**Background**

Inspection and survey crews scan bridges, masts and industrial sites that no road reaches. One person carries the equipment in on foot. They need a folding multi-rotor drone that carries a LiDAR scanner, goes into a backpack and is ready to fly without tools.

**Goals**

- Lift a payload of 3 kg and hold it in 2 g manoeuvres.
- Carry the usual scanner: 1.1 kg, 144 mm wide, 109 mm long and 120 mm high. It must hang at least 60 mm above the ground, be shielded from rotor vibration, and get 24 V at 3 A and a data link.
- Weigh 4 kg with its battery.
- Hover for 0.8 h without payload, at an average draw of 400 W.
- Give at least 1.5 times its loaded weight in thrust.
- Sense obstacles ahead and all round, and hold its place over the ground.
- Fold, and change battery and payload, by hand. One accidental touch must free neither.

**Constraints**

- 725 mm class, measured between rotor axes on the diagonal.
- Folded, with landing gear and battery on, it fits a backpack compartment of 420 x 420 x 470 mm.
- Battery packs of 23.1 V nominal, to suit the crews' chargers.
- It survives a landing at 0.7 m/s with full payload.
- IP45.
- 1,000 aircraft a year.
- Parts and assembly below 2,400 euros, without payload.
- We are a small aircraft builder with assembly, bonding, electronic test and a prototype shop with printers. Suppliers nearby offer forging, springs, circuit boards, plastics and rubber moulding, composites, sheet work, casting of most kinds, coating, machining, extrusion and sewing.

# The design

## Energy, rotors and weight

The hover target settles the battery: 0.8 h at 400 W is 320 Wh. Six 14 Ah pouch cells in series give 23.1 V and 323 Wh. They weigh 6 x 198 g = 1.19 kg, nearly a third of the 4 kg.

Next, how many rotors? Six on a 725 mm circle stand 362 mm apart and take 13 inch propellers, 0.51 m² of disc in all. Four stand 495 mm apart fore and aft and take 18 inch ones (457 mm) with 38 mm between the tips: 0.66 m². Ideal hover power goes with the inverse root of disc area, so six would cost 13 % more. I take four, and give up the chance of flying on after a motor fails. That could drop up to 7.6 kg on people below, so the manual must forbid flying over anyone.

Adding up the pieces I get about 4.6 kg, not 4, an estimate until one is weighed. I size the drives for 7.6 kg, or 75 N.

The payload could hang under the belly and load all rotors alike, but there the legs stand beside the scanner and in its view. I hang it under the nose, 84 mm ahead of the legs. Its 29 N then shifts 5 N from the rear pair to the front pair: each front rotor hovers at 21 N, each rear one at 16 N.

I estimate that the blades need 0.023 N m per newton and lift 32 N at 5,500 rpm. A front motor therefore needs 0.49 N m in loaded hover and 0.74 N m at full thrust. A direct-drive outrunner with a 47 x 10 mm stator wound for 330 rpm/V gives 0.029 N m/A: 0.52 N m at 18 A, 0.8 N m at 28 A. Two 695 bearings carry its shaft. The motors lean 3 degrees in front and 5 at the rear about their arms, for yaw control.

## Four arms that fold past each other

The arms are 248 and 258 mm long from hinge to rotor, but the hinges on one side are only 197 mm apart. At one height the folded arms would collide. So the front arms sit 30 mm above the deck and the rear ones 29 mm below it. The rear arms fold forward first, then the front ones fold backward over them. About 1.2 mm remains between a front tube and the screws of the propeller below it. That is tight: the hinges' play and the arms' sag must be added up against it before release.

One pin through the hinge would stand in the way of the leads. I use two threaded pins, from above and below, and the leads cross the axis between them. A disc spring under each pin holds a loose arm by friction.

In flight a ribbed collar locks the arm. It screws over an M34 x 1.5 thread, seats on a cone, and its bored land holds the arm's root. A load of 34 N, a little over full thrust, at 258 mm puts up to 220 N on that land, 40 mm from the hinge. The 20 x 1 mm carbon tube sees 34 N x 214 mm / 270 mm³ = 27 MPa. Its size comes from the leads and their plugs, which need a 12 mm passage.

One hinge stub, turned over, serves all four corners. It is turned and milled from 6061; roots and pins are of 7075. The collars are moulded in PA6-GF30. Their land has only 0.06 mm of play on the root, which can't be left to shrinkage, so it is bored afterwards and the thread is cut in the same chucking.

## One casting in the middle

Carbon plates on spacers would be light, but with hinges at two heights they need a tower of brackets, and then a sealed box as well. I want one frame: an open tower for the avionics above the deck, a box for the computer below. Milled, it would start as a block of 86 x 279 x 112 mm, 7 kg of aluminium for walls of 1.3 mm. At 1,000 a year the cost aim calls for a die casting. That asks for draft, fillets and machined side pads, where dowels place hinges and legs.

Magnesium would take about a third off the castings' mass. Its dearer casting and corrosion protection work against the cost aim, so frame and motor pods are A380 aluminium. The mass target pays for this.

The shells are moulded PC-ABS, 1.6 mm thick, which lets radar and satellite signals through. The flat plates are laser-cut, and the battery rails and heat sink are sawn from extrusions.

## Landing, and what hangs under the nose

At 0.7 m/s, 7.6 kg carries 1.9 J. If the gear springs by 5 mm, the force peaks at 2 x 1.86 J / 5 mm = 744 N, or 370 N a leg. The legs lean 27 degrees, so the lever at the upper fitting is 233 mm x sin 27° = 106 mm. In a 16 x 1 mm tube this makes 39 N m / 166 mm³ = 235 MPa. That is close to the yield of 6061; carbon can bear more, but this tube's bending strength isn't specified yet, and a landing on one skid can load its leg beyond 370 N. Both must be worked out before release. A tie between two posts closes the frame's box against the spreading of the legs.

Two bent struts carry four silicone dampers rated at 2 kg each, and the payload's carrier rests on top of them. Dampers of 1 kg would bear 4 kg together: enough at rest, but 2 kg short of what the payload weighs at 2 g. If the rubber tears, the carrier drops 5 mm onto the struts, and a steel lanyard backs it up. The payload twists 60 degrees to a stop, and a sprung lever falls in behind a lug.

The battery slides in from the tail. Its latch has two barbs 1.5 mm apart: if a touch lets the pack creep over the first, the second holds it, still plugged in.

## Rain, heat, sensors and leads

The avionics bay is shut by a gasket, foam seals, slit grommets and a boot. Cooling air passes only below the deck: in at the nose, over the computer's heat sink, out through the belly. At half the fan's free flow of 7 m³/h, 15 W warms that air by 13 K. A screen and slots of 0.8 mm keep a 1 mm wire out.

Two cameras 75 mm apart share one metal bar, which keeps the pair in line. A radar looks ahead, another looks all round from the hump, and two cameras look down. Satellite antenna and compass sit at the top of the hump, far from the motor currents.

Each arm tube carries two power wires, a signal lead and a coax, 7 mm longer than the tube for the fold. A converter gives the payload 24 V, up to 4 A.

## Building and servicing it

Motors are built and tested on their own. Each arm tube is bonded to its root, then takes its collar and its pod, with a key and a cross screw setting the lean; the motor is screwed on after that. The frame gets its stubs, leg sockets, boards and computer. The arms follow, are pinned and plugged in, and the shells close. Payload mount, legs, propellers and battery come last. Once the shells are open, an arm comes off again with its two pins and its plugs.

## Check against the brief

- Payload of 3 kg at 2 g: to be tested. The four dampers are rated for 4 x 2 = 8 kg together, which covers the 6 kg that the payload weighs at 2 g. Being stiffer than 1 kg ones, they may pass more vibration to the scanner. The landing at 0.7 m/s may put some 340 N on the mount, by estimate, over four times the 78 N that the dampers are rated for. Stops that spare the rubber aren't in the model yet and must be added.
- Scanner: ground clearance met. The mount's lowest point is almost 199 mm up, which leaves 78 mm under a 120 mm scanner. Power is met, with 4 A against 3 A, and so is data, by a lead to the vision computer; vibration is to be tested.
- 4 kg: missed, about 4.6 kg. Magnesium castings would save only part of the excess: will the buyer take a heavier aircraft, with them or without?
- 0.8 h at 400 W: missed. Empty, each rotor takes 0.26 N m at 3,300 rpm, 360 W in all. At 80 % efficiency and with 30 W of electronics that is 480 W, or 40 min. With 3 kg it is about 20 min. An empty aircraft of 4 kg would draw 360 W x (4 / 4.6)^1.5 / 0.8 + 30 W = 395 W, below 400 W only if the assumed 80 % holds, and magnesium alone doesn't bring it down to 4 kg. These times also run the pack flat: with the usual fifth kept for landing, the 40 min become 32. Will the buyer take so short a hover?
- Thrust: to be tested, by estimate 128 N over 75 N = 1.7. The front rotors have only 1.5, and their motors run at 94 % of rated torque in loaded hover. If they overheat on the test stand, they need a larger stator.
- Sensing: fitted, to be tested.
- Handling without tools: met. Accidental release: two barbs, and a lever plus a twist; to be tested.
- Diagonal: met, 725 mm.
- Folded: met, about 350 x 380 x 418 mm.
- 23.1 V: met.
- Landing at 0.7 m/s: to be tested, once the mount has its stops.
- IP45: missed at the motors, the rest to be tested. The motors stand in the rain with open windings and no shaft seal, and a 1 mm wire passes their 6 mm vents. They need coated windings, sealed bearings and finer openings, or the buyer must say whether the rating may leave them out.
- 1,000 a year: met by the choice of processes.
- 2,400 euros: not costed. The cast aluminium frame, the single hinge stub and the battery rail that fits both sides serve it.

No aircraft is released before the dampers and all else listed here as open have passed their tests, and the parts are costed; weight, hover time and the motors' IP rating wait for the buyer.

design.py (build123d, millimetres) builds the pieces and their assembly, and ends with product, the parts list, where each made piece names the folder of its shop programs. Its other words: bodies: what moves as one, the first standing still; joins: how the copies of a body hold; joints: a tree, each at 0 in the pose drawn; stops: copies that meet at the end of a range; springs: their two ends; cables: drawn only; order: each copy with the way it comes from, and how far; show: about six seconds of the product at work; limbs: a latch, tab or flap that bends as part of its piece; carries: the load of its use; yearly: how many are made in a year; spec: the ratings, loads, sizes and flows of such a product; drives: what moves each axis; tools: tool points with their payload; balances: it walks, flies, swims or balances. Part 1 of 4:

FILE: design.py
"""Folding LiDAR inspection quadcopter. The nose points to -y; the skids stand on z = 0."""

import functools
import math

from build123d import *


# ---------------------------------------------------------------- layout
DECK_Z = 319                     # top of the frame's deck; fuselage heights count from here
FRONT_X, REAR_X, ROTOR_Y = 261, 269, 247.5
FRONT_Z, REAR_Z = 30, -29        # arm axes: the front arms fold over the rear ones
SWEEP = 36                       # arms, from straight across
FOLD = 105
FRONT_LEAN, REAR_LEAN = 3, 5     # motors lean about their arms, for yaw control
PIVOT_X = 60
SEAT_X = 43                      # machined pads for hinge stubs and leg sockets
CLEAR_M3, CLOSE_M3, CLEAR_M25 = 3.4, 3.2, 2.9
TIGHT, SLIP = 0.02, 0.03         # pins and bushes are pressed into holes reamed so much under size, or slide into holes so much over
DOWEL_D, DOWEL_L = 3, 8          # two place each hinge stub and leg socket on its pad

# ---------------------------------------------------------------- main frame
FRAME_HALF, FRAME_FRONT, FRAME_TAIL = 41, -116, 118    # length
TOWER_REAR, TOWER_H = -32, 58
BOX_FRONT, BOX_H, SKIRT_H = -22, 54, 19
DECK_T, FRAME_WALL, CAST_DRAFT, CAST_FILLET = 1.8, 1.3, 0.75, 1
SKIRT_T, WAIST_T, WAIST_YS, SKIRT_DRAFT = 1.7, 3.6, (-58, -40), 1.5          # the skirts thicken inside toward the box, where they carry the nose and its payload in a landing
TOWER_R, TAIL_R = 4, 8
PAD_W, PAD_SHIFT, PAD_OVER, LEG_PAD_YS, PAD_STOCK = 52, 2.5, 24.5, (-20.5, 12.7), 0.3
POST_D, SHELL_POST_D = 5.4, 6.4
SHELL_POSTS = [(x, y) for y in (-111.8, -38.4) for x in (-28, 28)]
STACK_Y, STACK_PITCH, STACK_BOSS = -76, (46, 46), 4
BELLY_POSTS = [(x, y) for y in (-16.4, 112.2) for x in (-31, 31)]
RAIL_SCREW_X, RAIL_SCREW_YS = 32, (0, 48, 96)
TIE_POST_D, TIE_W, TIE_T = 6.4, 9, 2.5                                       # a post behind each leg and a tie between them close the box into a ring
LATCH_SCREWS = [(-7, 102), (7, 102)]
COMPUTER_Y, COMPUTER_PITCH, UNDER_BOSS = 27, (44, 64), 6.4
RADIO_SCREWS, RADIO_EAR = [(-27, -40), (27, -40)], 1.6
BAR_SCREW_X, BAR_SCREW_Z, RADAR_Z = 14, 4, 32
DUCT_W, DUCT_TOP, DUCT_R = 50, -14, 12                                       # round corners, for the racking of a landing on one skid
DECK_WINDOW, DECK_WINDOW_Y, WINDOW_RIM = (34, 32), -84, 2.5                  # under the power board's sockets
BOOT_FOOT, BOOT_WALL, BOOT_GRIP = -20, 1.3, 0.3                              # shuts those sockets off from the cooling air
VENT_Z, VENT_HOLE = 40, 3                                                    # static port of the barometer, in the lee of the battery
DECK_BUSH_AT, DECK_BUSH_D = (32.5, -64), 8
DECK_LEADS = [(0, 0, 1.2), (-2.1, 0, 1.6), (2.1, 0, 1.6)]                    # along, across, diameter: coax, signal, and on the right the computer's link
FRONT_WINDOW = (34, 30)                                                      # closed by the radar's own face gasket
FOAM_T, FOAM_GAP = 2, 1.3                                                    # foam seals, free and squeezed
LEDGE_HALF, LEDGE_DROP, LEDGE_T, LEDGE_RIB = 7, 3.4, 2, 15                   # stops the battery's latch

# ---------------------------------------------------------------- shells
WALL, DRAFT = 1.6, 1
CORNER, SHUT_OFF = WALL / 2, 3              # radius of inside corners; lean of the edges at which a mould's halves shut on each other
NOSE_ROWS = [(31, -137, 68, 14), (37, -131.5, 62.5, 9), (42, -130.3, 58.6, 6.5)]   # x, front, top, corner radius
NOSE_FOOT = -3
HUMP_BASE = (58, 24, 17.5, -135.1, -52)     # z, half width, half width of the front face, front, rear
HUMP_TOP = (101, 17, 14.8, -122, -66)
HUMP_CROWN, HUMP_EDGE, HUMP_H, HUMP_CORNER, BLEND = 70, 3.5, 99, 4.5, 3
GASKET_T = 0.8
LENS_X, LENS_Z = 37.5, -5.5
BEZEL_FRONT, BAR_T = -142, 2.5
BEZEL_HALF = [(25.5, 3.3), (32, 13.3), (48.5, 13.3), (48.5, -13.3), (31, -13.3), (25, -4.5)]   # from the lens height
BEZEL_BOSS_X, FUNNEL_D, FUNNEL_DEEP, BARREL_D = 18, 19, 4, 11
CAMERA_PITCH = 17
CHIN_FRONT, CHIN_HALF, BELLY_Z = -120.3, 40.3, -63
CHIN_FOOT = (-54, 37.5, -118)               # z, half width and front where the bottom chamfer starts
CHIN_FLOOR, CHIN_EDGE = (30, -115), 5
SLOTS, SLOT_PITCH, SLOT_W, SLOT_ZS = 7, 7, 1.6, (-51, -22)
PLINTH_HALF, PLINTH_Z, PLINTH_YS = 22, -72, (-117, -50)
PILOT_Z, PILOT_D, PILOT_SCREWS = -62.5, 12, [(-16.5, -66), (16.5, -66)]
DOWN_CAMERA_YS, DOWN_BOSS = (16, 64), 6
NARROW = 0.8                                # slots, drains and the screen keep a 1 mm wire out, as IP45 asks
EXHAUST_Y, EXHAUST_L, EXHAUST_SLOTS, EXHAUST_PITCH = 90, 32, 21, 2.2
SCREEN, SCREEN_PITCH = (48, 32, 0.3), 1     # behind the chin's slots
CHIN_STANDOFF_L, CHIN_DRAIN = 50, (0, -113)

# ---------------------------------------------------------------- arm hinge (x along the arm from the pivot, y toward the fold)
STUB_D, STUB_FLARE_D, STUB_SHOULDER, STUB_END = 39, 47, 10.5, 20
LOCK_THREAD, LOCK_PITCH, LOCK_RELIEF, LOCK_CONE = 34, 1.5, 2.5, 2.3     # M34 x 1.5; the collar's mouth seats on the 45 degree cone behind it
WINDOW_H, WINDOW_R, RIM_W, RIM_Y = 24, 3, 2.5, 13.5
TONGUE_W, TONGUE_H, FORK_GAP, FORK_ROOT = 16, 18, 11, 8.5
WINDOW_BACK = -(STUB_D / 2 * math.tan(math.radians(FOLD - 90)) + TONGUE_W / 2 / math.cos(math.radians(FOLD - 90)))
STUB_BASE = 3.8
STUB_SCREWS = [(y, z) for y in (9, 18.5) for z in (-8, 8)]    # along the seat, from the pivot
STUB_DOWELS = [(12, -16), (12, 16)]
POCKET_D, FOOT_POCKET, FLOOR_POCKET = 12, (28, 7), (-7, 8.5, 9, -15.5)     # for lightness: place and depth; from, to, half height and floor
HARNESS_Y, HARNESS_D, HARNESS_DEEP, GROMMET_X, GROMMET_L = 3, 12, 9, 38.5, 6.5   # an XT30 plug passes
ARM_LEADS = [(1.7, 0, 3), (-1.7, 0, 3), (-4.3, 0, 1.6), (4.1, 0, 1.2)]           # up, across, diameter: plus, minus, signal, coax
SLACK_WAVE = [(76, 0), (97, 6), (134, -6), (171, 6), (192, 0)]                   # the leads snake in the tube, 7 mm longer than it
# Two threaded pins, one from above and one from below, leave the hinge's axis free for the leads
PIN_D, PIVOT_THREAD, PIVOT_PITCH, PIVOT_SEAT, PIVOT_HEAD, PIVOT_KEY = 6, 14, 1, 18, (16, 1.3), (5, 3.5)
BUSH_D, BUSH_L, BUSH_FLANGE_D, BUSH_FLANGE = 8, 4, 12, 1
DISC_D, DISC_BORE, DISC_T, DISC_H, DISC_SET, SHIM_T = 12.5, 6.2, 0.7, 1, 0.25, 1    # 660 N on both flanges hold a loose arm with 1 N m, against 0.75 of its weight; the shims are picked to set it
PIVOT_FACE = TONGUE_H / 2 + BUSH_FLANGE + SHIM_T + DISC_H - DISC_SET
COLLAR_BORE, COLLAR_PLAY = 24, 0.06                     # the root's land fits the collar, so that a locked arm can't move toward its fold
ROOT_BAR, ROOT_D, ROOT_BORE, ROOT_END, ROOT_CHAMFER, ROOT_SPIGOT = 24.5, COLLAR_BORE - COLLAR_PLAY, 12, 44, 0.5, 28
ROOT_KEY_D, ROOT_KEY_L, ROOT_KEY_AT = 2, 4, 45.3        # with the pod's cross screw it sets the motor's lean
TUBE_D, TUBE_WALL, GLUE_GAP = 20, 1, 0.2
RING_CORD, RING_GROOVE = 1.5, 2                         # O-rings drag in the collars and the leg sleeves, so that shaking can't undo them
ROOT_RING_AT, ROOT_GROOVE_D, FERRULE_RING_AT, FERRULE_GROOVE_D = 39.5, 21.5, 3, 19.6
COLLAR_START, COLLAR_RIB_END, COLLAR_END = 9.5, 41, 46.5
COLLAR_D, COLLAR_RIBS, RIB_H = 40.2, 30, 1
COLLAR_TURNS, COLLAR_CLEAR = 6.5, 27                    # it leaves the thread, then slides clear along the tube

# ---------------------------------------------------------------- motor pod (z from the tube's axis, x outboard)
POD_R, POD_TOP, POD_FOOT, POD_WALL = 28, 17, -14, 1.4
MOTOR_SEAT, POD_DECK = 12.5, 2
SOCKET_MOUTH, SOCKET_FLOOR, SOCKET_WALL = -32, -14, 1.7
NECK_ROWS = [(0, 0.01, 0), (3, 0.5, 0.45), (6, 1.7, 1.3), (9, 3.8, 1.7), (12, 5.5, 1.8)]    # from the mouth: wider, higher
CROSS_SCREW_X, CROSS_BOSS = -24.6, 15
COVER_SCREWS = [(21.5 * math.cos(math.radians(a)), 21.5 * math.sin(math.radians(a))) for a in (100, -100)]
DRIVE_R, DRIVE_T, DRIVE_TOP = 25.3, 1.2, -12
COVER_FOOT, COVER_WALL, COVER_T = -17.5, 1.4, 2.2
POD_SEAL_T, POD_SEAL_GAP, POD_SEAL_W = 1, 0.65, 3                # foam between pod and cover, free and squeezed
CUP_D, CUP_DEEP, POD_DRAIN_D, POD_DRAINS = 11, 2.7, 2, (110, -110)    # the deck is shut under the shaft, and rain leaves through its rim
SWITCH_X, SWITCH_ROW, SWITCH_H, HEAT_POST, GAP_PAD_T = 9, 6.5, 1, (3.4, 18.4), 1     # a post and a pad lead the heat of all three MOSFETs into the pod
LAMP_R, LAMP_ANGLE, LAMP_SIZE, LAMP_H = 20, 14, (13, 16), 15
STALK_R, STALK_ANGLE, STALK_DS, STALK_L = 17.6, -46, (18.6, 12), 95
DOME_X, DOME_D, DOME_H, DOME_EDGE, DOME_WALL = 9.5, 33, 15, 8, 1.8
PHASE_X, PHASE_D = 16, 8
PHASE_LEADS = [(-0.95, -1.65, 3.2), (1.9, 0, 3.2), (-0.95, 1.65, 3.2)]    # x, y, diameter, in their grommet

# ---------------------------------------------------------------- motor, 47 x 10 outrunner
MOTOR_PCD, MOTOR_SCREW_ANGLES, BASE_D, BASE_T, BASE_BOSS_D, BASE_RIM = 25, (70, 135, -135, -70), 43, 4, 31, 1.5
STATOR_D, STATOR_BORE, STATOR_ZS, COIL_OVER, TEETH = 47, 20, (19.5, 29.5), 2, 24
AIR_GAP, MAGNET_T, POLES = 0.3, 2, 28
SHAFT_D, SHAFT_PLAY, BEARING_D, BEARING_W = 5, 0.02, 13, 4      # bearing 695; the shaft slides into the inner rings, and a wave washer preloads them while retaining compound sets
LIP_D, LIP_T = 11, 0.7
BELL_D, BELL_TOP, RING_ZS, BELL_SEAM = 54, 35.5, (17.5, 30.5), 0.4
RING_BORE = STATOR_D + 2 * (AIR_GAP + MAGNET_T)
BELL_VENTS, VENT_D, VENT_RS, VENT_FLOOR = 9, 6, (16.5, 22.6), 32
CLIP_GROOVE, CLIP_T, SHAFT_ZS = 4, 0.7, (10.3, 38.5)
PRESS = 0.02

# ---------------------------------------------------------------- propeller, 18 x 7.4 inch
PROP_D, BLADE_PIVOT, BLADE_FOLD, BLADE_STOW = 457, 12.5, 101, 86
HUB_T, HUB_END_R, HUB_WAIST_R, HUB_SCREW_Y = 3, 7.5, 11, 7
PILLAR_D, EYE_R, EYE_T, WASHER_T, WAVE_SET, HUB_PLATE_T = 6, 7, 3.6, 0.5, 0.3, 2
HUB_H = HUB_T + EYE_T + 2 * WASHER_T
BLADE_Z = BELL_TOP + HUB_T + WASHER_T + EYE_T / 2
BLADE_DROOP = 0.8                # the tips hang at rest
BLADE_ROWS = [   # x from the pivot, leading edge, trailing edge, pitch angle, thickness, thickness of the edges, hollow of the lower face
    (9, 7, -7, 0, 3.6, 3.6, 0), (16, 7.5, -9, 6, 3.5, 2.6, 0), (26, 9, -16, 16, 3.3, 1.4, 0.3), (40, 10.5, -24, 18, 3.1, 1, 0.7), (62, 12, -29, 17, 2.8, 0.9, 1.1),
    (98, 12, -27, 14, 2.3, 0.9, 1.2), (138, 11, -22, 11, 1.9, 0.9, 1.1), (176, 9, -16, 9, 1.5, 0.9, 0.8), (202, 6, -12, 8, 1.3, 0.9, 0.5),
    (PROP_D / 2 - BLADE_PIVOT, -0.5, -9, 8, 1.1, 0.9, 0.2)]

# ---------------------------------------------------------------- landing gear (lengths along the leg from the skid's axis)
SKID_X, SKID_Z, SKID_L, LEG_LEAN = 175, 15, 286, 27
LEG_D, LEG_WALL = 16, 1
CAP_D, CAP_L, CAP_END, CAP_RIM, CAP_GRIP = 30, 22, 5, 2, 0.8
TEE_D, TEE_L, TEE_NECK, TEE_FLOOR = 19.6, 52, 36, 10
TEE_PIN_AT, TEE_PIN_L = 24, 20                                          # a cross pin locks the bonded leg in its tee
FERRULE_D, FERRULE_BORE_L, FERRULE_START = 21, 15, 233
SOCKET_D, SOCKET_START, SOCKET_DEEP, SOCKET_TOP = 24, 250, 19, -35      # thread M24 x 1.5
LEG_SCREWS = [(y, z) for y in (-5.5, 5.5) for z in (-39.5, -49)]
LEG_DOWELS = [(0, -38), (0, -50.5)]
LEG_SCREW_SEAT, KEY_D, KEY_AT = 3.8, 3, 15.5
SLEEVE_D, SLEEVE_ZS, SLEEVE_FLUTES = 31.5, (230.5, 267), 8

# ---------------------------------------------------------------- payload mount
PORT_Y, PORT_D, PORT_H, NECK_D, NECK_H, PORT_BORE = -84, 48, 14, 33, 8, 37
PORT_SCREW_R, PORT_SCREW_ANGLE, CONTACT_D = 21.2, 35, 26
HANGER_PITCH, HANGER_L, BACKING_T, HANGER_SLEEVE_D = (26, 50), 60, 2, 5
CHIN_LEAD_Y, CHIN_LEAD_D, PORT_LEAD_Z, PORT_LEAD_D = -57.5, 8, 17.4, 6
PAYLOAD_LEADS = [(-1.1, 0, 3), (1.6, 0, 2)]                                 # across, up, diameter: 24 V, data
HANGER_BOSS = -PLINTH_Z - WALL - BACKING_T - HANGER_L
STRUT_T, STRUT_W, STRUT_ANGLE, WING_ANGLE = 2.5, 40, 58, 13
STRUT_WINDOW = (28, 12, 5)                                              # length, width, corner radius
STRUT_START, STRUT_FLATS = 6, (15, 43, 27)                              # foot, strut, wing
CARRIER_T, CARRIER_Z, CARRIER_FLATS, CARRIER_W, CARRIER_GAP = 2.5, -101.5, (28, 48), 86, 46
ISOLATOR_AT, ISOLATOR_Y, ISOLATOR_NECK = 30, 33.5, 8
LANYARD_HOLE = (10, 38)
# The payload's three lugs pass the notches and turn 60 degrees, until one meets a stop pin and the lever's catch drops in behind it
BAYONET_D, BAYONET_LUG, BAYONET_NOTCHES = 30, 8, (210, 330, 90)
STOP_ANGLES, STOP_Z, STOP_R = (169, 185), 2.5, 15.5                     # the second pin bars a turn the wrong way
LEVER_ANGLE, LEVER_SWING, LEVER_T, LEVER_PLAY = 20, 20, 6, 0.1          # the lever's sizes are in a frame turned by its angle
LEVER_PIVOT, LEVER_HUB, LEVER_PIN, LEVER_SLOT = (0, 21.2), 2.6, (2.5, 14, 2), (-10.5, 4.6)     # pin: diameter, length, length in the carrier
CATCH_R, CATCH_ANGLE, LIP_ANGLE, TAIL_YS, TAIL_END, LEVER_CORNER = 9.6, 228, 124, (25.4, 28.2), 54, 1.6
SPRING_D, SPRING_WIRE, SPRING_COILS, SPRING_FREE = 3.8, 0.4, 6, 10.5
SPRING_X, SPRING_YS, SPRING_HOLE = 9, (18, 26.4), 4

# ---------------------------------------------------------------- battery
PACK_YS, PACK_HALF, PACK_TOP, PACK_WALL = (-31, 160), 38, 65.5, 1.5
PACK_RS, PACK_EDGE = (7.5, 18), 6    # corners at the plug and at the tail; top edge
RAIL_T, RAIL_YS, PACK_BASE_T, PACK_FLANGE = 2.5, (-16, 112), 1.8, 39.7
RAIL_H, RAIL_PLAY, RAIL_FLARE = 8.5, 0.25, (9, 3)      # the slot's mouths: length, and how much higher than the slot
PACK_FLOOR = RAIL_T + PACK_BASE_T
CELL, CELLS, CELL_Y = (69, 156, 8.9), 6, 66            # 6.3 mm are left under the roof, for the tapes and a tenth of swelling
CELL_FOAM, CELL_FOAM_X = (16, 130, 7.5), 18
PLUG_W, PLUG_H, PLUG_NOSE = 34, 12, (29.6, 7.6, 12)
PLUG_FLANGE, PLUG_RIB = (41, 2), (1.2, 8.5)            # the flange stands between the case's wall and two ribs of the base, which take the mating force
TAB_X, FUSE, FUSE_X = 24, (41, 9, 1.8), 10     # the fuse carries the top cell's minus across to the board
BUTTON_Y, BUTTON_D = 148.5, 8
LATCH_W, LATCH_T, LATCH_YS = 30, 2.3, (94, 176)
BARB_HS, BARB_STEP = (1.5, 3), 1.5             # if a touch lets the pack creep over the first barb, the second holds it, still plugged in

# ---------------------------------------------------------------- electronics
BOARD_T = 1.6
POWER_SIZE, POWER_Y = (56, 63), -74.5
FRONT_OUTLET, REAR_OUTLET = (23.3, -85), (11.5, -91)    # XT30 sockets: on the power board, and under it
LOW_OUTLET, PAYLOAD_OUTLET, CONTROLLER_OUTLET = (-6, -74), (8, -74), (-23, -66)
SIGNAL_PLUG, END_PLUG_Y, REAR_PLUG_X, FRONT_PLUG_X = (15, 5), 24, 10, 9      # on the flight controller
DRIVE_INLETS, DRIVE_SIGNAL, COAX_HOLE = [(-2.7, -2.6), (-2.7, 2.6)], (-12, 16), 3     # plus and minus are soldered in; a U.FL plug passes the coax hole
LOWER_STANDOFF, UPPER_STANDOFF, PLATE_T, BOBBIN_H = 20, 25, 1.5, 8
CONTROLLER_SIZE, CONTROLLER_PITCH = (38, 56), 30.5
PACK_BOARD_SIZE, PACK_TAPE, PACK_TABS = (64, 54), 3, [(-27, -22), (27, 22.5)]   # tabs: plus, minus
BUTTON_PLUG, TAP_PLUG = (1, 22), (-14, 22.5)
CONTACT_X, CONTACT_HOLE, SOCKET_PINS_Y, PLUG_PINS_Y, TAB_HOLE = 10, 4.2, 24, -21.5, 4.4   # the blade connector's pins in both boards
SINK_W, SINK_BASE, SINK_H, SINK_YS, FIN_T, FIN_PITCH, FINS = 52, 2, 28, (-7, 55), 1, 6, 7
SINK_PITCH = (45, 40)
FAN_S, FAN_T, FAN_PITCH, FAN_BORE, FAN_HUB, PORT_HOLE = 30, 10, 24, 27.6, 16, 2.4
COMPUTER_H, PAD_T, CONVERTER_Y = 7, 1, -36

PLUG_Z = STACK_BOSS + BOARD_T + PLUG_H / 2
CARRIER_PLATE_Z = STACK_BOSS + BOARD_T + LOWER_STANDOFF
ANTENNA_DECK_Z = CARRIER_PLATE_Z + PLATE_T + UPPER_STANDOFF
CONTROLLER_Z = CARRIER_PLATE_Z + PLATE_T + BOBBIN_H
SINK_Z = -UNDER_BOSS - COMPUTER_H - PAD_T
SHELL_RIM = TOWER_H + GASKET_T
BAR_Y = FRAME_FRONT - BAR_T
LEG_AT = Pos(SKID_X, 0, SKID_Z) * Rot(0, -LEG_LEAN, 0)


def tan(degrees):
    return math.tan(math.radians(degrees))


def polar(r, degrees):
    return r * math.cos(math.radians(degrees)), r * math.sin(math.radians(degrees))


def grid(pitch, y=0):
    return [(i * pitch[0] / 2, y + j * pitch[1] / 2) for j in (-1, 1) for i in (-1, 1)]


def pivot_y(rotor_x):
    return ROTOR_Y - (rotor_x - PIVOT_X) * tan(SWEEP)


def arm_length(rotor_x):
    return (rotor_x - PIVOT_X) / math.cos(math.radians(SWEEP))


HINGES = [(-pivot_y(FRONT_X), FRONT_Z, 1), (pivot_y(REAR_X), REAR_Z, -1)]   # y, z, the way that the arm folds along y
PADS = [(y + way * ((PIVOT_X - SEAT_X) * tan(SWEEP) + PAD_SHIFT), z) for y, z, way in HINGES]
STUB_HOLES = [(y + way * dy, z + dz) for y, z, way in HINGES for dy, dz in STUB_SCREWS]
SEAT_DOWELS = [(y + way * dy, z + dz) for y, z, way in HINGES for dy, dz in STUB_DOWELS] + LEG_DOWELS
HARNESS_HOLES = [(y + way * HARNESS_Y, z) for y, z, way in HINGES]
STACK_SCREWS, HANGERS, COMPUTER_SCREWS = grid(STACK_PITCH, STACK_Y), grid(HANGER_PITCH, PORT_Y), grid(COMPUTER_PITCH, COMPUTER_Y)
RAIL_SCREWS = [(x, y) for x in (-RAIL_SCREW_X, RAIL_SCREW_X) for y in RAIL_SCREW_YS]
TIE_POSTS, RAIL_BOSSES = [at for at in RAIL_SCREWS if not at[1]], [at for at in RAIL_SCREWS if at[1]]
UNDER_SCREWS = COMPUTER_SCREWS + RADIO_SCREWS
DECK_BUSHES = [(side * DECK_BUSH_AT[0], DECK_BUSH_AT[1]) for side in (1, -1)]
MOTOR_SCREWS = [polar(MOTOR_PCD / 2, angle) for angle in MOTOR_SCREW_ANGLES]
HUB_SCREWS, PILLARS = [(0, -HUB_SCREW_Y), (0, HUB_SCREW_Y)], [(BLADE_PIVOT, 0), (-BLADE_PIVOT, 0)]
PORT_SCREWS = [polar(PORT_SCREW_R, PORT_SCREW_ANGLE + 120 * k) for k in range(3)]
SINK_SCREWS = grid(SINK_PITCH, sum(SINK_YS) / 2)
STUB_SEAT = Rot(0, 0, SWEEP) * Pos(SEAT_X - PIVOT_X, 0, 0)                  # the stub's slanted foot: x out of the seat, y along it
SOCKET_SEAT = (LEG_AT * Pos(0, 0, SOCKET_START)).inverse() * Pos(0, 0, DECK_Z)   # the fuselage's axes, seen from the leg socket


# ================================================================ shapes that many pieces use
def block(half, y0, y1, z0, z1, r, draft=0.0, x=0):
    """A block with round corners that stands on z0 and narrows by its draft toward z1."""
    with BuildPart() as part:
        for z, less in ((z0, 0), (z1, abs(z1 - z0) * tan(draft))):
            with BuildSketch(Plane.XY.offset(z)):
                with Locations((x, (y0 + y1) / 2)):
                    RectangleRounded(2 * (half - less), y1 - y0 - 2 * less, r - less) if r else Rectangle(2 * (half - less), y1 - y0 - 2 * less)
        loft(ruled=True)
    return part.part


def outline_of(points):
    """A face from its corners; a third number makes the side before a corner an arc of that radius, turning left if it is positive."""
    with BuildSketch() as outline:
        with BuildLine():
            for start, (*end, r) in zip([p[:2] for p in points[-1:] + points], [(*p, 0)[:3] for p in points]):
                if math.dist(start, end) > 1e-6:
                    RadiusArc(start, tuple(end), -r) if r else Line(start, tuple(end))
        make_face()
    return outline.sketch


def turned(profile, axis=Axis.Z):
    """A round solid from (radius, place along the axis) points, or (radius, place, radius of the arc that leads there)."""
    with BuildPart() as part:
        with BuildSketch(Plane.XZ if axis == Axis.Z else Plane.XY):
            add(outline_of([p if axis == Axis.Z else (p[1], p[0], *(-r for r in p[2:])) for p in profile]))
        revolve(axis=axis)
    return part.part


def tube(d, wall, z0, z1):
    return turned([(d / 2 - wall, z0), (d / 2, z0), (d / 2, z1), (d / 2 - wall, z1)])


def posts(places, d, z0, z1, draft=0.0):
    """Round posts or holes from z0 to z1, d across at z1 and wider by their draft at z0."""
    post = turned([(0, z0), (d / 2 + abs(z1 - z0) * tan(draft), z0), (d / 2, z1), (0, z1)])
    return [Pos(x, y) * post for x, y in places]


def cross_holes(places, d, x0, x1):
    """Holes along x at (y, z)."""
    hole = turned([(0, x0), (d / 2, x0), (d / 2, x1), (0, x1)], Axis.X)
    return [Pos(0, y, z) * hole for y, z in places]


def facing(y):
    """The plane at y as seen from the nose: x to the right, z up, its normal forward."""
    return Plane.XZ.offset(-y)


def both_sides(half):
    return half + [(-x, y) for x, y in reversed(half)]


# ================================================================ fuselage (origin on the deck, between the legs)
def cored(room):
    """A room of the casting, with a fillet where its walls meet the deck."""
    with BuildPart() as core:
        add(room)
        fillet(core.faces().filter_by(Plane.XY).sort_by_distance((0, room.center().Y, 0))[0].edges(), CAST_FILLET)
    return core.part


def tower_room():
    side = (TOWER_H - 5) * tan(CAST_DRAFT) + FRAME_WALL
    return block(FRAME_HALF - side, FRAME_FRONT + FRAME_WALL + 0.3, TOWER_REAR - side, TOWER_H + 5, 0, 3, CAST_DRAFT)


def skirt_room():
    wide, waist = FRAME_HALF - SKIRT_T, FRAME_HALF - WAIST_T
    with BuildPart() as room:
        with BuildSketch(Plane.XY.offset(-SKIRT_H)) as plan:
            Polygon(both_sides([(wide, FRAME_FRONT - 20), (wide, WAIST_YS[0]), (waist, WAIST_YS[1]), (waist, BOX_FRONT - 0.2)]), align=None)
            fillet(plan.vertices(), 2)
        extrude(amount=SKIRT_H - DECK_T, taper=SKIRT_DRAFT)
    return room.part


def frame_front_window():
    with BuildPart() as window:
        with BuildSketch(facing(FRAME_FRONT - 1)):
            with Locations((0, RADAR_Z)):
                RectangleRounded(*FRONT_WINDOW, 5)
        extrude(amount=-5, taper=3)
    return window.part


def frame_plug_window(reach=2):
    with BuildPart() as window:
        with BuildSketch(facing(TOWER_REAR + reach)):
            with Locations((0, PLUG_Z)):
                RectangleRounded(PLUG_W - 1.4, PLUG_H - 1.4, 2)
        extrude(amount=reach + 4, taper=3)
    return window.part


def duct():
    with BuildPart() as part:
        add(block(DUCT_W / 2, BOX_FRONT - 6, BOX_FRONT + 8, -BOX_H, DUCT_TOP, 0, 2))
        fillet(part.edges().filter_by(Axis.Y).group_by(Axis.Z)[-1], DUCT_R)
    return part.part


def deck_window(grow, z0, z1, draft=2):
    width, length = DECK_WINDOW
    return block(width / 2 + grow, DECK_WINDOW_Y - length / 2 - grow, DECK_WINDOW_Y + length / 2 + grow, z0, z1, 3 + grow, draft)


def latch_ledge():
    top, foot, wall = -LEDGE_DROP, -LEDGE_DROP - LEDGE_T, FRAME_TAIL - 1
    with BuildPart() as ledge:
        add(block(LEDGE_HALF, wall - 3, PACK_YS[1], top, foot, 3, 2))
        add(block(LEDGE_HALF + 0.5, wall, FRAME_TAIL + 0.1, top, 0, 0, 2))
        with BuildSketch(Plane.YZ):
            Polygon((wall, top), (wall, foot - LEDGE_RIB), (PACK_YS[1] - 4, foot), (PACK_YS[1] - 4, top), align=None)
        extrude(amount=2, both=True)
        add(block(LEDGE_HALF + 1, wall - 4, wall, 1, -30, 0), mode=Mode.SUBTRACT)
        for side in (-1, 1):   # draft on the rib
            add(block(2, wall - 1, PACK_YS[1] + 2, foot - LEDGE_RIB - 1, foot, 0, 1.2, side * 2.7), mode=Mode.SUBTRACT)
    return ledge.part


def nose_seam(gap):
    """The leaning plane at which the top shell's nose meets the frame, so far ahead of it; its normal points aft."""
    return Plane((0, FRAME_FRONT - gap, TOWER_H), x_dir=(1, 0, 0), z_dir=(0, 1, -tan(SHUT_OFF)))


def frame_cheeks():
    """Two wedges carry the tower's sides on to the seam of the nose"""
    foot = LENS_Z + BEZEL_HALF[1][1] + 0.2
    low, high = (FRAME_HALF - z * tan(CAST_DRAFT) for z in (foot, TOWER_H))
    with BuildPart() as cheeks:
        with BuildSketch(facing(FRAME_FRONT)):
            Polygon((low - 2, foot), (low, foot), (high, TOWER_H), (high - 2, TOWER_H), align=None)
            mirror(about=Plane.YZ)
        extrude(amount=3, taper=SHUT_OFF)
        split(bisect_by=nose_seam(0))
    return cheeks.part


@functools.cache
def frame_casting():
    """As it leaves the die: an open tower for the avionics above the deck, a box for the computer below it."""
    low = BOX_H * tan(CAST_DRAFT) + FRAME_WALL
    pad = SEAT_X + PAD_STOCK + TOWER_H * tan(CAST_DRAFT)
    with BuildPart() as frame:
        add(block(FRAME_HALF, FRAME_FRONT - 20, FRAME_TAIL, 0, -BOX_H, TAIL_R, CAST_DRAFT))
        add(block(60, FRAME_FRONT - 30, BOX_FRONT + 0.5, -BOX_H - 1, -SKIRT_H, 0, CAST_DRAFT), mode=Mode.SUBTRACT)
        add(block(FRAME_HALF, FRAME_FRONT - 20, TOWER_REAR, 0, TOWER_H, TOWER_R, CAST_DRAFT))
        split(bisect_by=facing(FRAME_FRONT), keep=Keep.BOTTOM)
        for middle, z in PADS:   # under the hinge stubs, round at their free end
            up, reach = math.copysign(1, z), abs(z) + PAD_OVER
            with BuildPart(mode=Mode.PRIVATE) as pads:
                with BuildSketch(Plane.YZ) as outline:
                    lean = reach * tan(3)
                    Polygon((middle - PAD_W / 2 - lean, 0), (middle + PAD_W / 2 + lean, 0), (middle + PAD_W / 2, up * reach), (middle - PAD_W / 2, up * reach), align=None)
                    fillet([v for v in outline.vertices() if abs(v.Y) > 1], PAD_W / 2 - 3)
                extrude(amount=pad, both=True)
                add(block(pad, -200, 200, 0, up * TOWER_H, 0, CAST_DRAFT), mode=Mode.INTERSECT)
            add(pads.part)
        add(block(pad, *LEG_PAD_YS, 0, -BOX_H, 2, CAST_DRAFT))   # under the leg sockets
        add(cored(tower_room()), mode=Mode.SUBTRACT)
        add(cored(block(FRAME_HALF - low, BOX_FRONT + 2, FRAME_TAIL - low, -BOX_H, -DECK_T, TAIL_R - 2, CAST_DRAFT)), mode=Mode.SUBTRACT)
        add(cored(skirt_room()), mode=Mode.SUBTRACT)
        add(duct(), mode=Mode.SUBTRACT)   # air and cables pass to the box
        add(posts(SHELL_POSTS, SHELL_POST_D, 0, TOWER_H, CAST_DRAFT))
        add(posts(BELLY_POSTS, POST_D, -1, -BOX_H, CAST_DRAFT))
        web, shell_web = (d / 2 + BOX_H * tan(CAST_DRAFT) - 0.3 for d in (POST_D, SHELL_POST_D))   # tie each post to its wall
        for x, y in SHELL_POSTS:
            add(block(shell_web, *((FRAME_FRONT + 0.4, y) if y < STACK_Y else (y, TOWER_REAR - 0.6)), 0, TOWER_H, 0, CAST_DRAFT, x))
        for x, y in BELLY_POSTS:
            add(block(web, *((BOX_FRONT + 0.6, y) if y < 0 else (y, FRAME_TAIL - 0.6)), -1, -BOX_H, 0, CAST_DRAFT, x))
        add(posts(TIE_POSTS, TIE_POST_D, -1, -BOX_H, CAST_DRAFT))
        for x, y in TIE_POSTS:
            add(Rot(0, 0, math.copysign(90, -x)) * block(TIE_POST_D / 2 + BOX_H * tan(CAST_DRAFT) - 0.3, abs(x), FRAME_HALF, -1, -BOX_H, 0, CAST_DRAFT))
        add(posts(STACK_SCREWS, 6, 0, STACK_BOSS, 3))
        add(posts(UNDER_SCREWS + RAIL_BOSSES + LATCH_SCREWS, 5.8, -1, -UNDER_BOSS, 3))
        add(posts(HANGERS, 5.8, -1, -HANGER_BOSS, 3))
        add([latch_ledge(), frame_cheeks()])
        for x in (-BAR_SCREW_X, BAR_SCREW_X):
            add(block(3.4, FRAME_FRONT + 0.5, FRAME_FRONT + 5.4, 0, BAR_SCREW_Z + 3.4, 0, 3, x))
        add(deck_window(WINDOW_RIM, 0, STACK_BOSS - FOAM_GAP))
        add([deck_window(0, -DECK_T, STACK_BOSS), *posts(DECK_BUSHES, DECK_BUSH_D, -DECK_T, 0, 3)], mode=Mode.SUBTRACT)
        add([frame_front_window(), frame_plug_window()], mode=Mode.SUBTRACT)
    return frame.part


BAR_SCREWS = [(x, BAR_SCREW_Z) for x in (-BAR_SCREW_X, BAR_SCREW_X)]
RADAR_SCREWS = [(x, RADAR_Z) for x, _ in SHELL_POSTS[:2]]
POST_THREAD, DOWEL_DEEP = 8, DOWEL_L / 2 + 1.5


def make_main_frame():
    with BuildPart() as frame:
        add(frame_casting())
        Box(2 * SEAT_X, 400, 200, mode=Mode.INTERSECT)
        for side in (-1, 1):
            add(cross_holes(STUB_HOLES + LEG_SCREWS, 3, side * 36, side * SEAT_X), mode=Mode.SUBTRACT)
            add(cross_holes(HARNESS_HOLES, HARNESS_D, side * 36, side * SEAT_X), mode=Mode.SUBTRACT)
            add(cross_holes(SEAT_DOWELS, DOWEL_D - TIGHT, side * (SEAT_X - DOWEL_DEEP), side * SEAT_X), mode=Mode.SUBTRACT)
        add(posts(SHELL_POSTS, 3, TOWER_H - POST_THREAD, TOWER_H), mode=Mode.SUBTRACT)
        add(posts(BELLY_POSTS + TIE_POSTS, 3, POST_THREAD - BOX_H, -BOX_H), mode=Mode.SUBTRACT)
        add(posts(STACK_SCREWS, 3, -DECK_T, STACK_BOSS), mode=Mode.SUBTRACT)
        add(posts(UNDER_SCREWS + RAIL_SCREWS + LATCH_SCREWS, 3, -UNDER_BOSS, 0) + posts(HANGERS, 3, -HANGER_BOSS, 0), mode=Mode.SUBTRACT)
        with BuildSketch(facing(FRAME_FRONT)):
            with Locations(BAR_SCREWS + RADAR_SCREWS):
                Circle(1.5)
        extrude(amount=-8, mode=Mode.SUBTRACT)
        with BuildSketch(facing(TOWER_REAR)):
            with Locations((0, VENT_Z)):
                Circle(VENT_HOLE / 2)
        extrude(amount=4, mode=Mode.SUBTRACT)
    return frame.part


def leg_tie_outline():
    with BuildSketch() as outline:
        SlotCenterToCenter(2 * RAIL_SCREW_X, TIE_W)
    return outline.sketch


def make_leg_tie():   # takes the spreading of the legs in a landing
    with BuildPart() as tie:
        extrude(leg_tie_outline(), amount=TIE_T)
        add(countersunk(TIE_POSTS, TIE_T), mode=Mode.SUBTRACT)
    return tie.part


BOOT_TOP, PLUG_PITCH = STACK_BOSS - FOAM_GAP - 0.5, 5
BOOT_LEADS = [*((side * REAR_OUTLET[0], REAR_OUTLET[1] + end * PLUG_PITCH / 2, ARM_LEADS[0][2]) for side in (1, -1) for end in (1, -1)),
              (LOW_OUTLET[0] - PLUG_PITCH / 2, LOW_OUTLET[1], 2.6), (LOW_OUTLET[0] + PLUG_PITCH / 2, LOW_OUTLET[1], 2), (*PAYLOAD_OUTLET, 2.6)]


def boot_room():
    return deck_window(BOOT_GRIP - BOOT_WALL - 0.1, BOOT_TOP, BOOT_FOOT + BOOT_WALL, DRAFT)


def make_socket_boot():
    """Pushed into the deck's window over the plugs; its floor is slit to close round their leads."""
    with BuildPart() as boot:
        add(deck_window(BOOT_GRIP, -DECK_T, BOOT_TOP))
        add(deck_window(BOOT_GRIP + 1.2, -DECK_T, -DECK_T - BOOT_WALL))
        add(deck_window(BOOT_GRIP - 0.2, -DECK_T, BOOT_FOOT, DRAFT))
        add(boot_room(), mode=Mode.SUBTRACT)
        for x, y, d in BOOT_LEADS:
            add(posts([(x, y)], d, BOOT_FOOT, BOOT_FOOT + BOOT_WALL), mode=Mode.SUBTRACT)
    return boot.part


def nose_section(x, front, top, r, rear, foot):
    with BuildSketch(Plane.YZ.offset(x)) as section:
        Polygon((front + foot * tan(DRAFT), foot), (rear - foot * tan(CAST_DRAFT), foot), (rear - top * tan(CAST_DRAFT), top), (front + top * tan(DRAFT), top), align=None)
        fillet(section.vertices().group_by(Axis.Y)[-1].sort_by(Axis.X)[0], r)
    return section.sketch


def hump_section(z, half, face, front, rear, r):
    with BuildSketch(Plane.XY.offset(z)) as section:
        cut = half - face
        Polygon(both_sides([(face, front), (half, front + 1.5 * cut), (half, rear - 1.5 * cut), (face, rear)]), align=None)
        fillet(section.vertices(), r)
    return section.sketch


@functools.cache
def top_hull(inset=0.0):
    """Nose, roof and radar hump as one solid, drawn in by inset."""
    foot = NOSE_FOOT - 4 * inset
    rows = [(x - 0.41 * inset, front + inset, top - inset, r - inset) for x, front, top, r in NOSE_ROWS]
    rows = [(-x, *rest) for x, *rest in reversed(rows)] + rows
    hump_rows = [(z, half - inset, face - 0.55 * inset, front + 1.05 * inset, rear - 1.05 * inset) for z, half, face, front, rear in (HUMP_BASE, HUMP_TOP)]
    with BuildPart() as hump:
        loft([hump_section(*row, HUMP_CORNER - inset) for row in hump_rows], ruled=True)
        with Locations(Location((0, -90, HUMP_H - HUMP_CROWN), (90, 0, 0))):
            Cylinder(HUMP_CROWN - inset, 120, mode=Mode.INTERSECT)
        fillet(hump.faces().filter_by(GeomType.CYLINDER).sort_by(Axis.Z)[-1].edges(), HUMP_EDGE - inset)
    with BuildPart() as hull:
        loft([nose_section(*row, TOWER_REAR - inset, foot) for row in rows], ruled=True)
        creases = [edge for edge in hull.edges() if abs(abs(edge.center().X) - rows[3][0]) < 0.01]
        fillet([edge for edge in creases if edge.center().Z > foot + 1 and edge.center().Y < TOWER_REAR - 10], BLEND - inset)
        add(block(FRAME_HALF - inset - foot * tan(CAST_DRAFT), -160, TOWER_REAR - inset - foot * tan(CAST_DRAFT) - 0.02, foot, 80, TOWER_R + 1.2 - inset, CAST_DRAFT), mode=Mode.INTERSECT)
        add(hump.part)
        fillet(hull.edges(Select.NEW), BLEND + inset)
    return hull.part


def bezel_outline(grow=0.0):
    with BuildSketch() as outline:
        Polygon(both_sides(BEZEL_HALF)[::-1], align=None)
        fillet([v for v in outline.vertices() if abs(v.X) > LENS_X], 6.5)
        fillet([v for v in outline.vertices() if abs(v.Y) > 13 and abs(v.X) < LENS_X], 6)
        if grow:
            offset(amount=grow, kind=Kind.INTERSECTION)
    return outline.sketch


def bezel_room(side):
    """What the camera bezel takes from the shell above it (side 1) or the chin below it (side -1)."""
    edge = [(x - 0.2, LENS_Z + z + side * 0.15) for x, z in (BEZEL_HALF[:2] if side > 0 else BEZEL_HALF[:3:-1])]
    with BuildPart() as room:
        with BuildSketch(facing(FRAME_FRONT)):
            Polygon(both_sides(edge + [(60, edge[1][1]), (60, LENS_Z - side * 30)]), align=None)
        extrude(amount=40, dir=(0, -1, 0))
    return room.part


def under_top_shell():
    with BuildPart() as below:
        add(block(60, FRAME_FRONT - 10, 0, -20, SHELL_RIM, 0))
        split(bisect_by=nose_seam(0.15))
        add(bezel_room(1))
    return below.part


WELL_D, WELL_FLOOR, LIMITER_D = 6.4, 1.6, 4     # the shell's screws clamp on brass sleeves, which set the gasket's squeeze
BULKHEAD_YS = (FRAME_FRONT - 0.1, FRAME_FRONT + 1.8)     # at its root; it closes the avionics bay behind the nose


def creases(part, above):
    """The edges above this height at which two faces meet at a marked angle."""
    sides = [(edge, [face.normal_at(edge @ 0.5) for face in part.faces() if edge in face.edges()]) for edge in part.edges() if edge.center().Z > above]
    return [edge for edge, normals in sides if normals[0].get_angle(normals[-1]) > 20]


def shell_room(way):
    """The hollow ahead of the bulkhead (way -1) or behind it (1), with round corners."""
    with BuildPart() as room:
        add(top_hull(WALL))
        split(bisect_by=Plane((0, BULKHEAD_YS[way > 0], HUMP_H), z_dir=(0, way, -tan(0.55))))
        for on_bulkhead, r in ((False, 1.2), (True, CORNER)):
            fillet([edge for edge in creases(room.part, NOSE_FOOT) if (abs(edge.center().Y - FRAME_FRONT) < 2) == on_bulkhead], r)
    return room.part


def make_top_shell():
    with BuildPart() as wells:
        add(posts(SHELL_POSTS, WELL_D + 2.6, 75, SHELL_RIM, DRAFT))
        add(top_hull(WALL / 2), mode=Mode.INTERSECT)
    with BuildPart() as shell:
        add(top_hull())
        add([shell_room(-1), shell_room(1), under_top_shell()], mode=Mode.SUBTRACT)
        add(wells.part)
        add(posts(SHELL_POSTS, WELL_D, 75, SHELL_RIM + WELL_FLOOR, DRAFT), mode=Mode.SUBTRACT)
        add(posts(SHELL_POSTS, LIMITER_D + 0.2, SHELL_RIM, SHELL_RIM + WELL_FLOOR), mode=Mode.SUBTRACT)
    return shell.part


def gasket_outline():
    half, rear = FRAME_HALF - TOWER_H * tan(CAST_DRAFT), TOWER_REAR - TOWER_H * tan(CAST_DRAFT)
    with BuildSketch() as outline:
        with Locations((0, (FRAME_FRONT + rear) / 2)):
            RectangleRounded(2 * half, rear - FRAME_FRONT, 3.5)
            RectangleRounded(2 * half - 7, rear - FRAME_FRONT - 7, 2, mode=Mode.SUBTRACT)
        for x, y in SHELL_POSTS:
            with Locations((x, y + (0.75 if y < STACK_Y else 0))):
                RectangleRounded(9.6, 8.2 if y < STACK_Y else 9.6, 2.5)
        with Locations(SHELL_POSTS):
            Circle(LIMITER_D / 2, mode=Mode.SUBTRACT)
    return outline.sketch


def make_shell_gasket():   # drawn free; the shell squeezes it by a fifth
    with BuildPart() as gasket:
        extrude(gasket_outline(), amount=1)
    return gasket.part


def foam_outline(inner, outer, r):
    with BuildSketch() as outline:
        RectangleRounded(*outer, r + 2.5)
        RectangleRounded(*inner, r, mode=Mode.SUBTRACT)
    return outline.sketch


def deck_seal_outline():
    return foam_outline([size - 1 for size in DECK_WINDOW], [size + 2 * WINDOW_RIM + 0.6 for size in DECK_WINDOW], 2.5)


def plug_seal_outline():
    return foam_outline((PLUG_NOSE[0] + 1.4, PLUG_NOSE[1] + 1.4), (PLUG_W + 8, PLUG_H + 6), 1)


def make_deck_seal():   # under the power board, which so closes the avionics bay against the cooling air
    with BuildPart() as seal:
        extrude(deck_seal_outline(), amount=FOAM_T)
    return seal.part


def make_plug_seal():   # round the battery's plug; it also presses the pack against its latch
    with BuildPart() as seal:
        extrude(plug_seal_outline(), amount=FOAM_T)
    return seal.part


BEZEL_DEEP = BAR_Y - BEZEL_FRONT
LENSES = [(-LENS_X, 0), (LENS_X, 0)]
BEZEL_BOSSES = [(-BEZEL_BOSS_X, -0.6), (BEZEL_BOSS_X, -0.6)]


def bezel_hull(inset=0.0):
    """Stands on its back; z points forward."""
    with BuildPart() as hull:
        extrude(bezel_outline(-inset), amount=BEZEL_DEEP - inset, taper=0.6)
        if not inset:
            chamfer(hull.faces().sort_by(Axis.Z)[-1].edges(), 0.8)
    return hull.part


def bezel_funnels(grow=0.0):
    mouth, throat = FUNNEL_D / 2 + grow, BARREL_D / 2 + 0.15 + grow
    floor = BEZEL_DEEP - FUNNEL_DEEP
    funnel = turned([(0, floor - 1.2), (throat, floor - 1.2), (throat, floor - grow / 2), (mouth, BEZEL_DEEP - grow / 2), (0, BEZEL_DEEP - grow / 2)])
    return [Pos(x, y) * funnel for x, y in LENSES]


def make_camera_bezel():
    with BuildPart() as bezel:
        add(bezel_hull())
        add(bezel_hull(1.3), mode=Mode.SUBTRACT)
        add(bezel_funnels(1.0))
        for x, y in BEZEL_BOSSES:
            add(block(2.3, y - 3, y + 3, BEZEL_DEEP - 1, 0, 0, 0.6, x))
        add(bezel_funnels(), mode=Mode.SUBTRACT)
        add(posts(BEZEL_BOSSES, 1.65, 0, 8.5, 0.6), mode=Mode.SUBTRACT)
    return bezel.part


CAMERA_SCREWS = [(x, y) for x, _ in LENSES for y in (-CAMERA_PITCH / 2, CAMERA_PITCH / 2)]
BAR_HOLES = [(x, z - LENS_Z) for x, z in BAR_SCREWS]
CAMERA_LEAD = [(-LENS_X + 3.5, -1.5), (LENS_X - 3.5, -1.5)]


def camera_bar_outline():
    with BuildSketch() as outline:
        add(bezel_outline())
        with Locations((0, 4.9)):
            RectangleRounded(2 * BAR_SCREW_X + 10, 18.8, 2)
        with Locations(BAR_HOLES):
            Circle(CLEAR_M3 / 2, mode=Mode.SUBTRACT)
        with Locations(BEZEL_BOSSES):
            Circle(1.2, mode=Mode.SUBTRACT)
        with Locations(CAMERA_LEAD):
            Circle(2.5, mode=Mode.SUBTRACT)
    return outline.sketch


def make_camera_bar():   # keeps the stereo pair in line
    with BuildPart() as bar:
        extrude(camera_bar_outline(), amount=BAR_T)
        add(posts(CAMERA_SCREWS, 2, 0, BAR_T), mode=Mode.SUBTRACT)
    return bar.part


def tub_section(z, half, front, rear, r):
    with BuildSketch(Plane.XY.offset(z)) as section:
        with Locations((0, (front + rear) / 2)):
            RectangleRounded(2 * half, rear - front, r)
    return section.sketch

def chin_hull(inset=0.0):
    """The vented tub under the nose, and the plinth for the payload mount."""
    z, half, front = CHIN_FOOT
    top = -SKIRT_H
    with BuildPart() as hull:
        loft([tub_section(top, CHIN_HALF - inset, CHIN_FRONT + inset, 0, 7 - inset), tub_section(z + 0.4 * inset, half - inset, front + inset, 0, 7 - inset),
              tub_section(BELLY_Z + inset, CHIN_FLOOR[0] - 0.4 * inset, CHIN_FLOOR[1] + inset, 0, 7 - inset)], ruled=True)
        split(bisect_by=facing(BOX_FRONT - 0.3 + 3 * inset))
        for level in (z + 0.4 * inset, BELLY_Z + inset):
            fillet([edge for edge in hull.edges() if abs(edge.center().Z - level) < 0.01 and edge.center().Y < BOX_FRONT - 1], CHIN_EDGE - inset)
        add(block(PLINTH_HALF + 0.3 - inset, PLINTH_YS[0] + inset - 0.3, PLINTH_YS[1] - inset, z - 1, PLINTH_Z + inset, 4.5 - inset, DRAFT))
        fillet(hull.edges(Select.NEW), CORNER + inset)
        fillet(hull.faces().sort_by(Axis.Z)[0].edges(), CORNER + WALL - inset)
    return hull.part


def chin_lip(inset=0.0):
    top, reach = LENS_Z + BEZEL_HALF[-1][1] - 0.15, NOSE_ROWS[0][1] + 1
    with BuildPart() as lip:
        with BuildSketch(Plane.YZ):
            Polygon((CHIN_FRONT + inset, -SKIRT_H), (BAR_Y - 0.2 + 2 * inset, -SKIRT_H), (BAR_Y - 0.2 + 2 * inset, top), (reach + inset, top), (reach + inset, top - 1.2 + inset / 2),
                    (CHIN_FRONT + inset - 0.02, -SKIRT_H + inset), align=None)
        extrude(amount=BEZEL_HALF[-2][0], both=True)
        add(bezel_room(-1), mode=Mode.SUBTRACT)
    return lip.part


def chin_openings(reach=3.0):
    """Air slots and the pilot camera's holes, through the front wall."""
    with BuildPart() as openings:
        with BuildSketch(facing(CHIN_FRONT - reach)):
            with Locations((0, sum(SLOT_ZS) / 2)):
                with GridLocations(SLOT_PITCH, 0, SLOTS, 1):
                    SlotOverall(SLOT_ZS[1] - SLOT_ZS[0], SLOT_W, rotation=90)
            with Locations((0, PILOT_Z)):
                Circle(PILOT_D / 2 + 0.1)
            with Locations(PILOT_SCREWS):
                Circle(0.9)
        extrude(amount=-reach - 8)
    return openings.part


CHIN_SEAT, PLINTH_FLOOR = -UNDER_BOSS - RADIO_EAR - CHIN_STANDOFF_L, PLINTH_Z + WALL
PILOT_BOSS_Y = CHIN_FRONT + 8


def pilot_bosses():
    """They stand on the plinth's floor, against its front and side walls."""
    return [block(3, PLINTH_YS[0] + 0.6, PILOT_BOSS_Y - 0.2, PLINTH_FLOOR - 0.5, z + 2.2, 0.8, DRAFT, x + math.copysign(0.9, x)) for x, z in PILOT_SCREWS]


def make_chin():
    with BuildPart() as bosses:
        add(posts(RADIO_SCREWS, WELL_D + 2.6, BELLY_Z, CHIN_SEAT, DRAFT) + pilot_bosses())
        add(chin_hull(WALL / 2), mode=Mode.INTERSECT)
    with BuildPart() as chin:
        add(chin_hull())
        add(chin_hull(WALL), mode=Mode.SUBTRACT)
        with BuildPart(mode=Mode.PRIVATE) as lip:
            add(chin_lip())
            add(chin_lip(WALL), mode=Mode.SUBTRACT)
        add(lip.part)
        add(bosses.part)
        add(chin_openings(), mode=Mode.SUBTRACT)
        add(posts(RADIO_SCREWS, WELL_D, BELLY_Z, CHIN_SEAT - WELL_FLOOR, DRAFT) + posts(RADIO_SCREWS, CLEAR_M3, CHIN_SEAT - WELL_FLOOR, CHIN_SEAT), mode=Mode.SUBTRACT)
        add(posts(HANGERS, HANGER_SLEEVE_D - 0.04, PLINTH_Z, PLINTH_FLOOR) + posts([(0, CHIN_LEAD_Y)], CHIN_LEAD_D, PLINTH_Z, PLINTH_FLOOR), mode=Mode.SUBTRACT)
        with BuildSketch(Plane.XY.offset(PLINTH_Z)):
            with Locations(CHIN_DRAIN):
                SlotOverall(8, NARROW)
        extrude(amount=WALL, mode=Mode.SUBTRACT)
    return chin.part


def belly_hull(inset=0.0):
    side = BOX_H * tan(CAST_DRAFT)
    front, rear = BOX_FRONT + 0.5 + inset, FRAME_TAIL - side - inset
    with BuildPart() as hull:
        loft([tub_section(-BOX_H, FRAME_HALF - side - inset, front - 20, rear, TAIL_R - side - inset),
              tub_section(-BOX_H - 3 + 0.4 * inset, FRAME_HALF - side - 0.3 - inset, front - 20, rear - 0.3, TAIL_R - side - inset),
              tub_section(BELLY_Z + inset, FRAME_HALF - side - 5 - 0.4 * inset, front - 20, rear - 1.5, TAIL_R - side - inset)], ruled=True)
        fillet(hull.faces().sort_by(Axis.Z)[0].edges(), CORNER + WALL - inset)
        split(bisect_by=facing(BOX_FRONT - 3 * inset), keep=Keep.BOTTOM)
    return hull.part


DOWN_SCREWS = [(x, y) for y in DOWN_CAMERA_YS for x in (-CAMERA_PITCH / 2, CAMERA_PITCH / 2)]
BELLY_FLOOR = BELLY_Z + WALL


def make_belly_cover():
    with BuildPart() as wells:
        add(posts(BELLY_POSTS, WELL_D + 2.6, BELLY_Z, -BOX_H, DRAFT))
        add(belly_hull(WALL / 2), mode=Mode.INTERSECT)
    with BuildPart() as cover:
        add(belly_hull())
        add(belly_hull(WALL), mode=Mode.SUBTRACT)
        add(wells.part)
        add(posts(DOWN_SCREWS, 4.6, BELLY_FLOOR, BELLY_FLOOR + DOWN_BOSS, DRAFT))
        add(posts(BELLY_POSTS, WELL_D, BELLY_Z, -BOX_H - WELL_FLOOR, DRAFT), mode=Mode.SUBTRACT)
        add(posts(BELLY_POSTS, CLEAR_M3, -BOX_H - WELL_FLOOR, -BOX_H), mode=Mode.SUBTRACT)
        add(posts(DOWN_SCREWS, 1.8, BELLY_FLOOR, BELLY_FLOOR + DOWN_BOSS), mode=Mode.SUBTRACT)
        with BuildSketch(Plane.XY.offset(BELLY_Z)):
            with Locations([(0, y) for y in DOWN_CAMERA_YS]):
                Circle(BARREL_D / 2 + 0.15)
            with Locations((0, EXHAUST_Y)):
                with GridLocations(EXHAUST_PITCH, 0, EXHAUST_SLOTS, 1):
                    SlotOverall(EXHAUST_L, NARROW, rotation=90)
        extrude(amount=WALL, mode=Mode.SUBTRACT)
    return cover.part


# ================================================================ folding arm (origin on the pivot)
STUB_FLARE = [(STUB_FLARE_D / 2, -39), (STUB_FLARE_D / 2, -22), (STUB_FLARE_D / 2 - 0.8, -20.4, 2), (STUB_D / 2, -14, -8)]
STUB_CONE = [(STUB_D / 2, STUB_SHOULDER - LOCK_CONE), (STUB_D / 2 - LOCK_CONE, STUB_SHOULDER)]
RELIEF_R = LOCK_THREAD / 2 - 1.1
STUB_NOSE = [(LOCK_THREAD / 2, STUB_END - 1), (LOCK_THREAD / 2 - 1, STUB_END)]
STUB_PROFILE = [(0, STUB_FLARE[0][1]), *STUB_FLARE, *STUB_CONE, (RELIEF_R, STUB_SHOULDER), (RELIEF_R, STUB_SHOULDER + LOCK_RELIEF), (LOCK_THREAD / 2, STUB_SHOULDER + LOCK_RELIEF), *STUB_NOSE, (0, STUB_END)]
COUNTERBORE, SPOT_FACE_D = 6, PIVOT_HEAD[0] + 0.4


def make_hinge_stub():
    """A threaded socket, open on one side: the arm swings out of it once the collar is off."""
    x0, x1, half, floor = FLOOR_POCKET
    with BuildPart() as stub:
        add(turned(STUB_PROFILE, Axis.X))
        split(bisect_by=Plane(STUB_SEAT * Plane.YZ.location))
        for y, height in ((-TONGUE_W / 2, WINDOW_H), (RIM_Y, WINDOW_H + 2 * RIM_W)):   # the window, and the flat rim along it
            with BuildSketch(Plane.XZ.offset(-y)):
                with Locations((WINDOW_BACK + 25, 0)):
                    RectangleRounded(50, height, WINDOW_R)
            extrude(amount=-STUB_D, mode=Mode.SUBTRACT)
        with BuildSketch(Plane.XZ.offset(-floor)):
            with Locations(((x0 + x1) / 2, 0)):
                RectangleRounded(x1 - x0, 2 * half, POCKET_D / 2)
        extrude(amount=floor, mode=Mode.SUBTRACT)
        holes = cross_holes(STUB_SCREWS, CLEAR_M3, 0, 10) + cross_holes(STUB_SCREWS, COUNTERBORE, STUB_BASE, 24) + cross_holes(STUB_DOWELS, DOWEL_D + SLIP, 0, DOWEL_DEEP)
        for hole in holes + cross_holes([(HARNESS_Y, 0)], HARNESS_D, 0, HARNESS_DEEP) + cross_holes([(FOOT_POCKET[0], 0)], POCKET_D, 0, FOOT_POCKET[1]):
            add(STUB_SEAT * hole, mode=Mode.SUBTRACT)
        Cylinder(PIVOT_THREAD / 2, STUB_D, mode=Mode.SUBTRACT)
        for way in (1, -1):
            add(posts([(0, 0)], SPOT_FACE_D, way * PIVOT_SEAT, way * STUB_D), mode=Mode.SUBTRACT)
    return stub.part


PIVOT_TOP, PIVOT_TIP, PIVOT_RELIEF = PIVOT_SEAT + PIVOT_HEAD[1], FORK_GAP / 2 + 0.2, (PIVOT_THREAD / 2 - 0.7, 1.5)
PIVOT_PIN = [((PIN_D - SLIP) / 2 - 0.6, PIVOT_TIP), ((PIN_D - SLIP) / 2, PIVOT_TIP + 0.6), ((PIN_D - SLIP) / 2, PIVOT_FACE), (PIVOT_THREAD / 2 - 0.6, PIVOT_FACE), (PIVOT_THREAD / 2, PIVOT_FACE + 0.6)]
PIVOT_FLANGE = [(PIVOT_HEAD[0] / 2, PIVOT_SEAT), (PIVOT_HEAD[0] / 2, PIVOT_TOP - 0.4), (PIVOT_HEAD[0] / 2 - 0.4, PIVOT_TOP)]
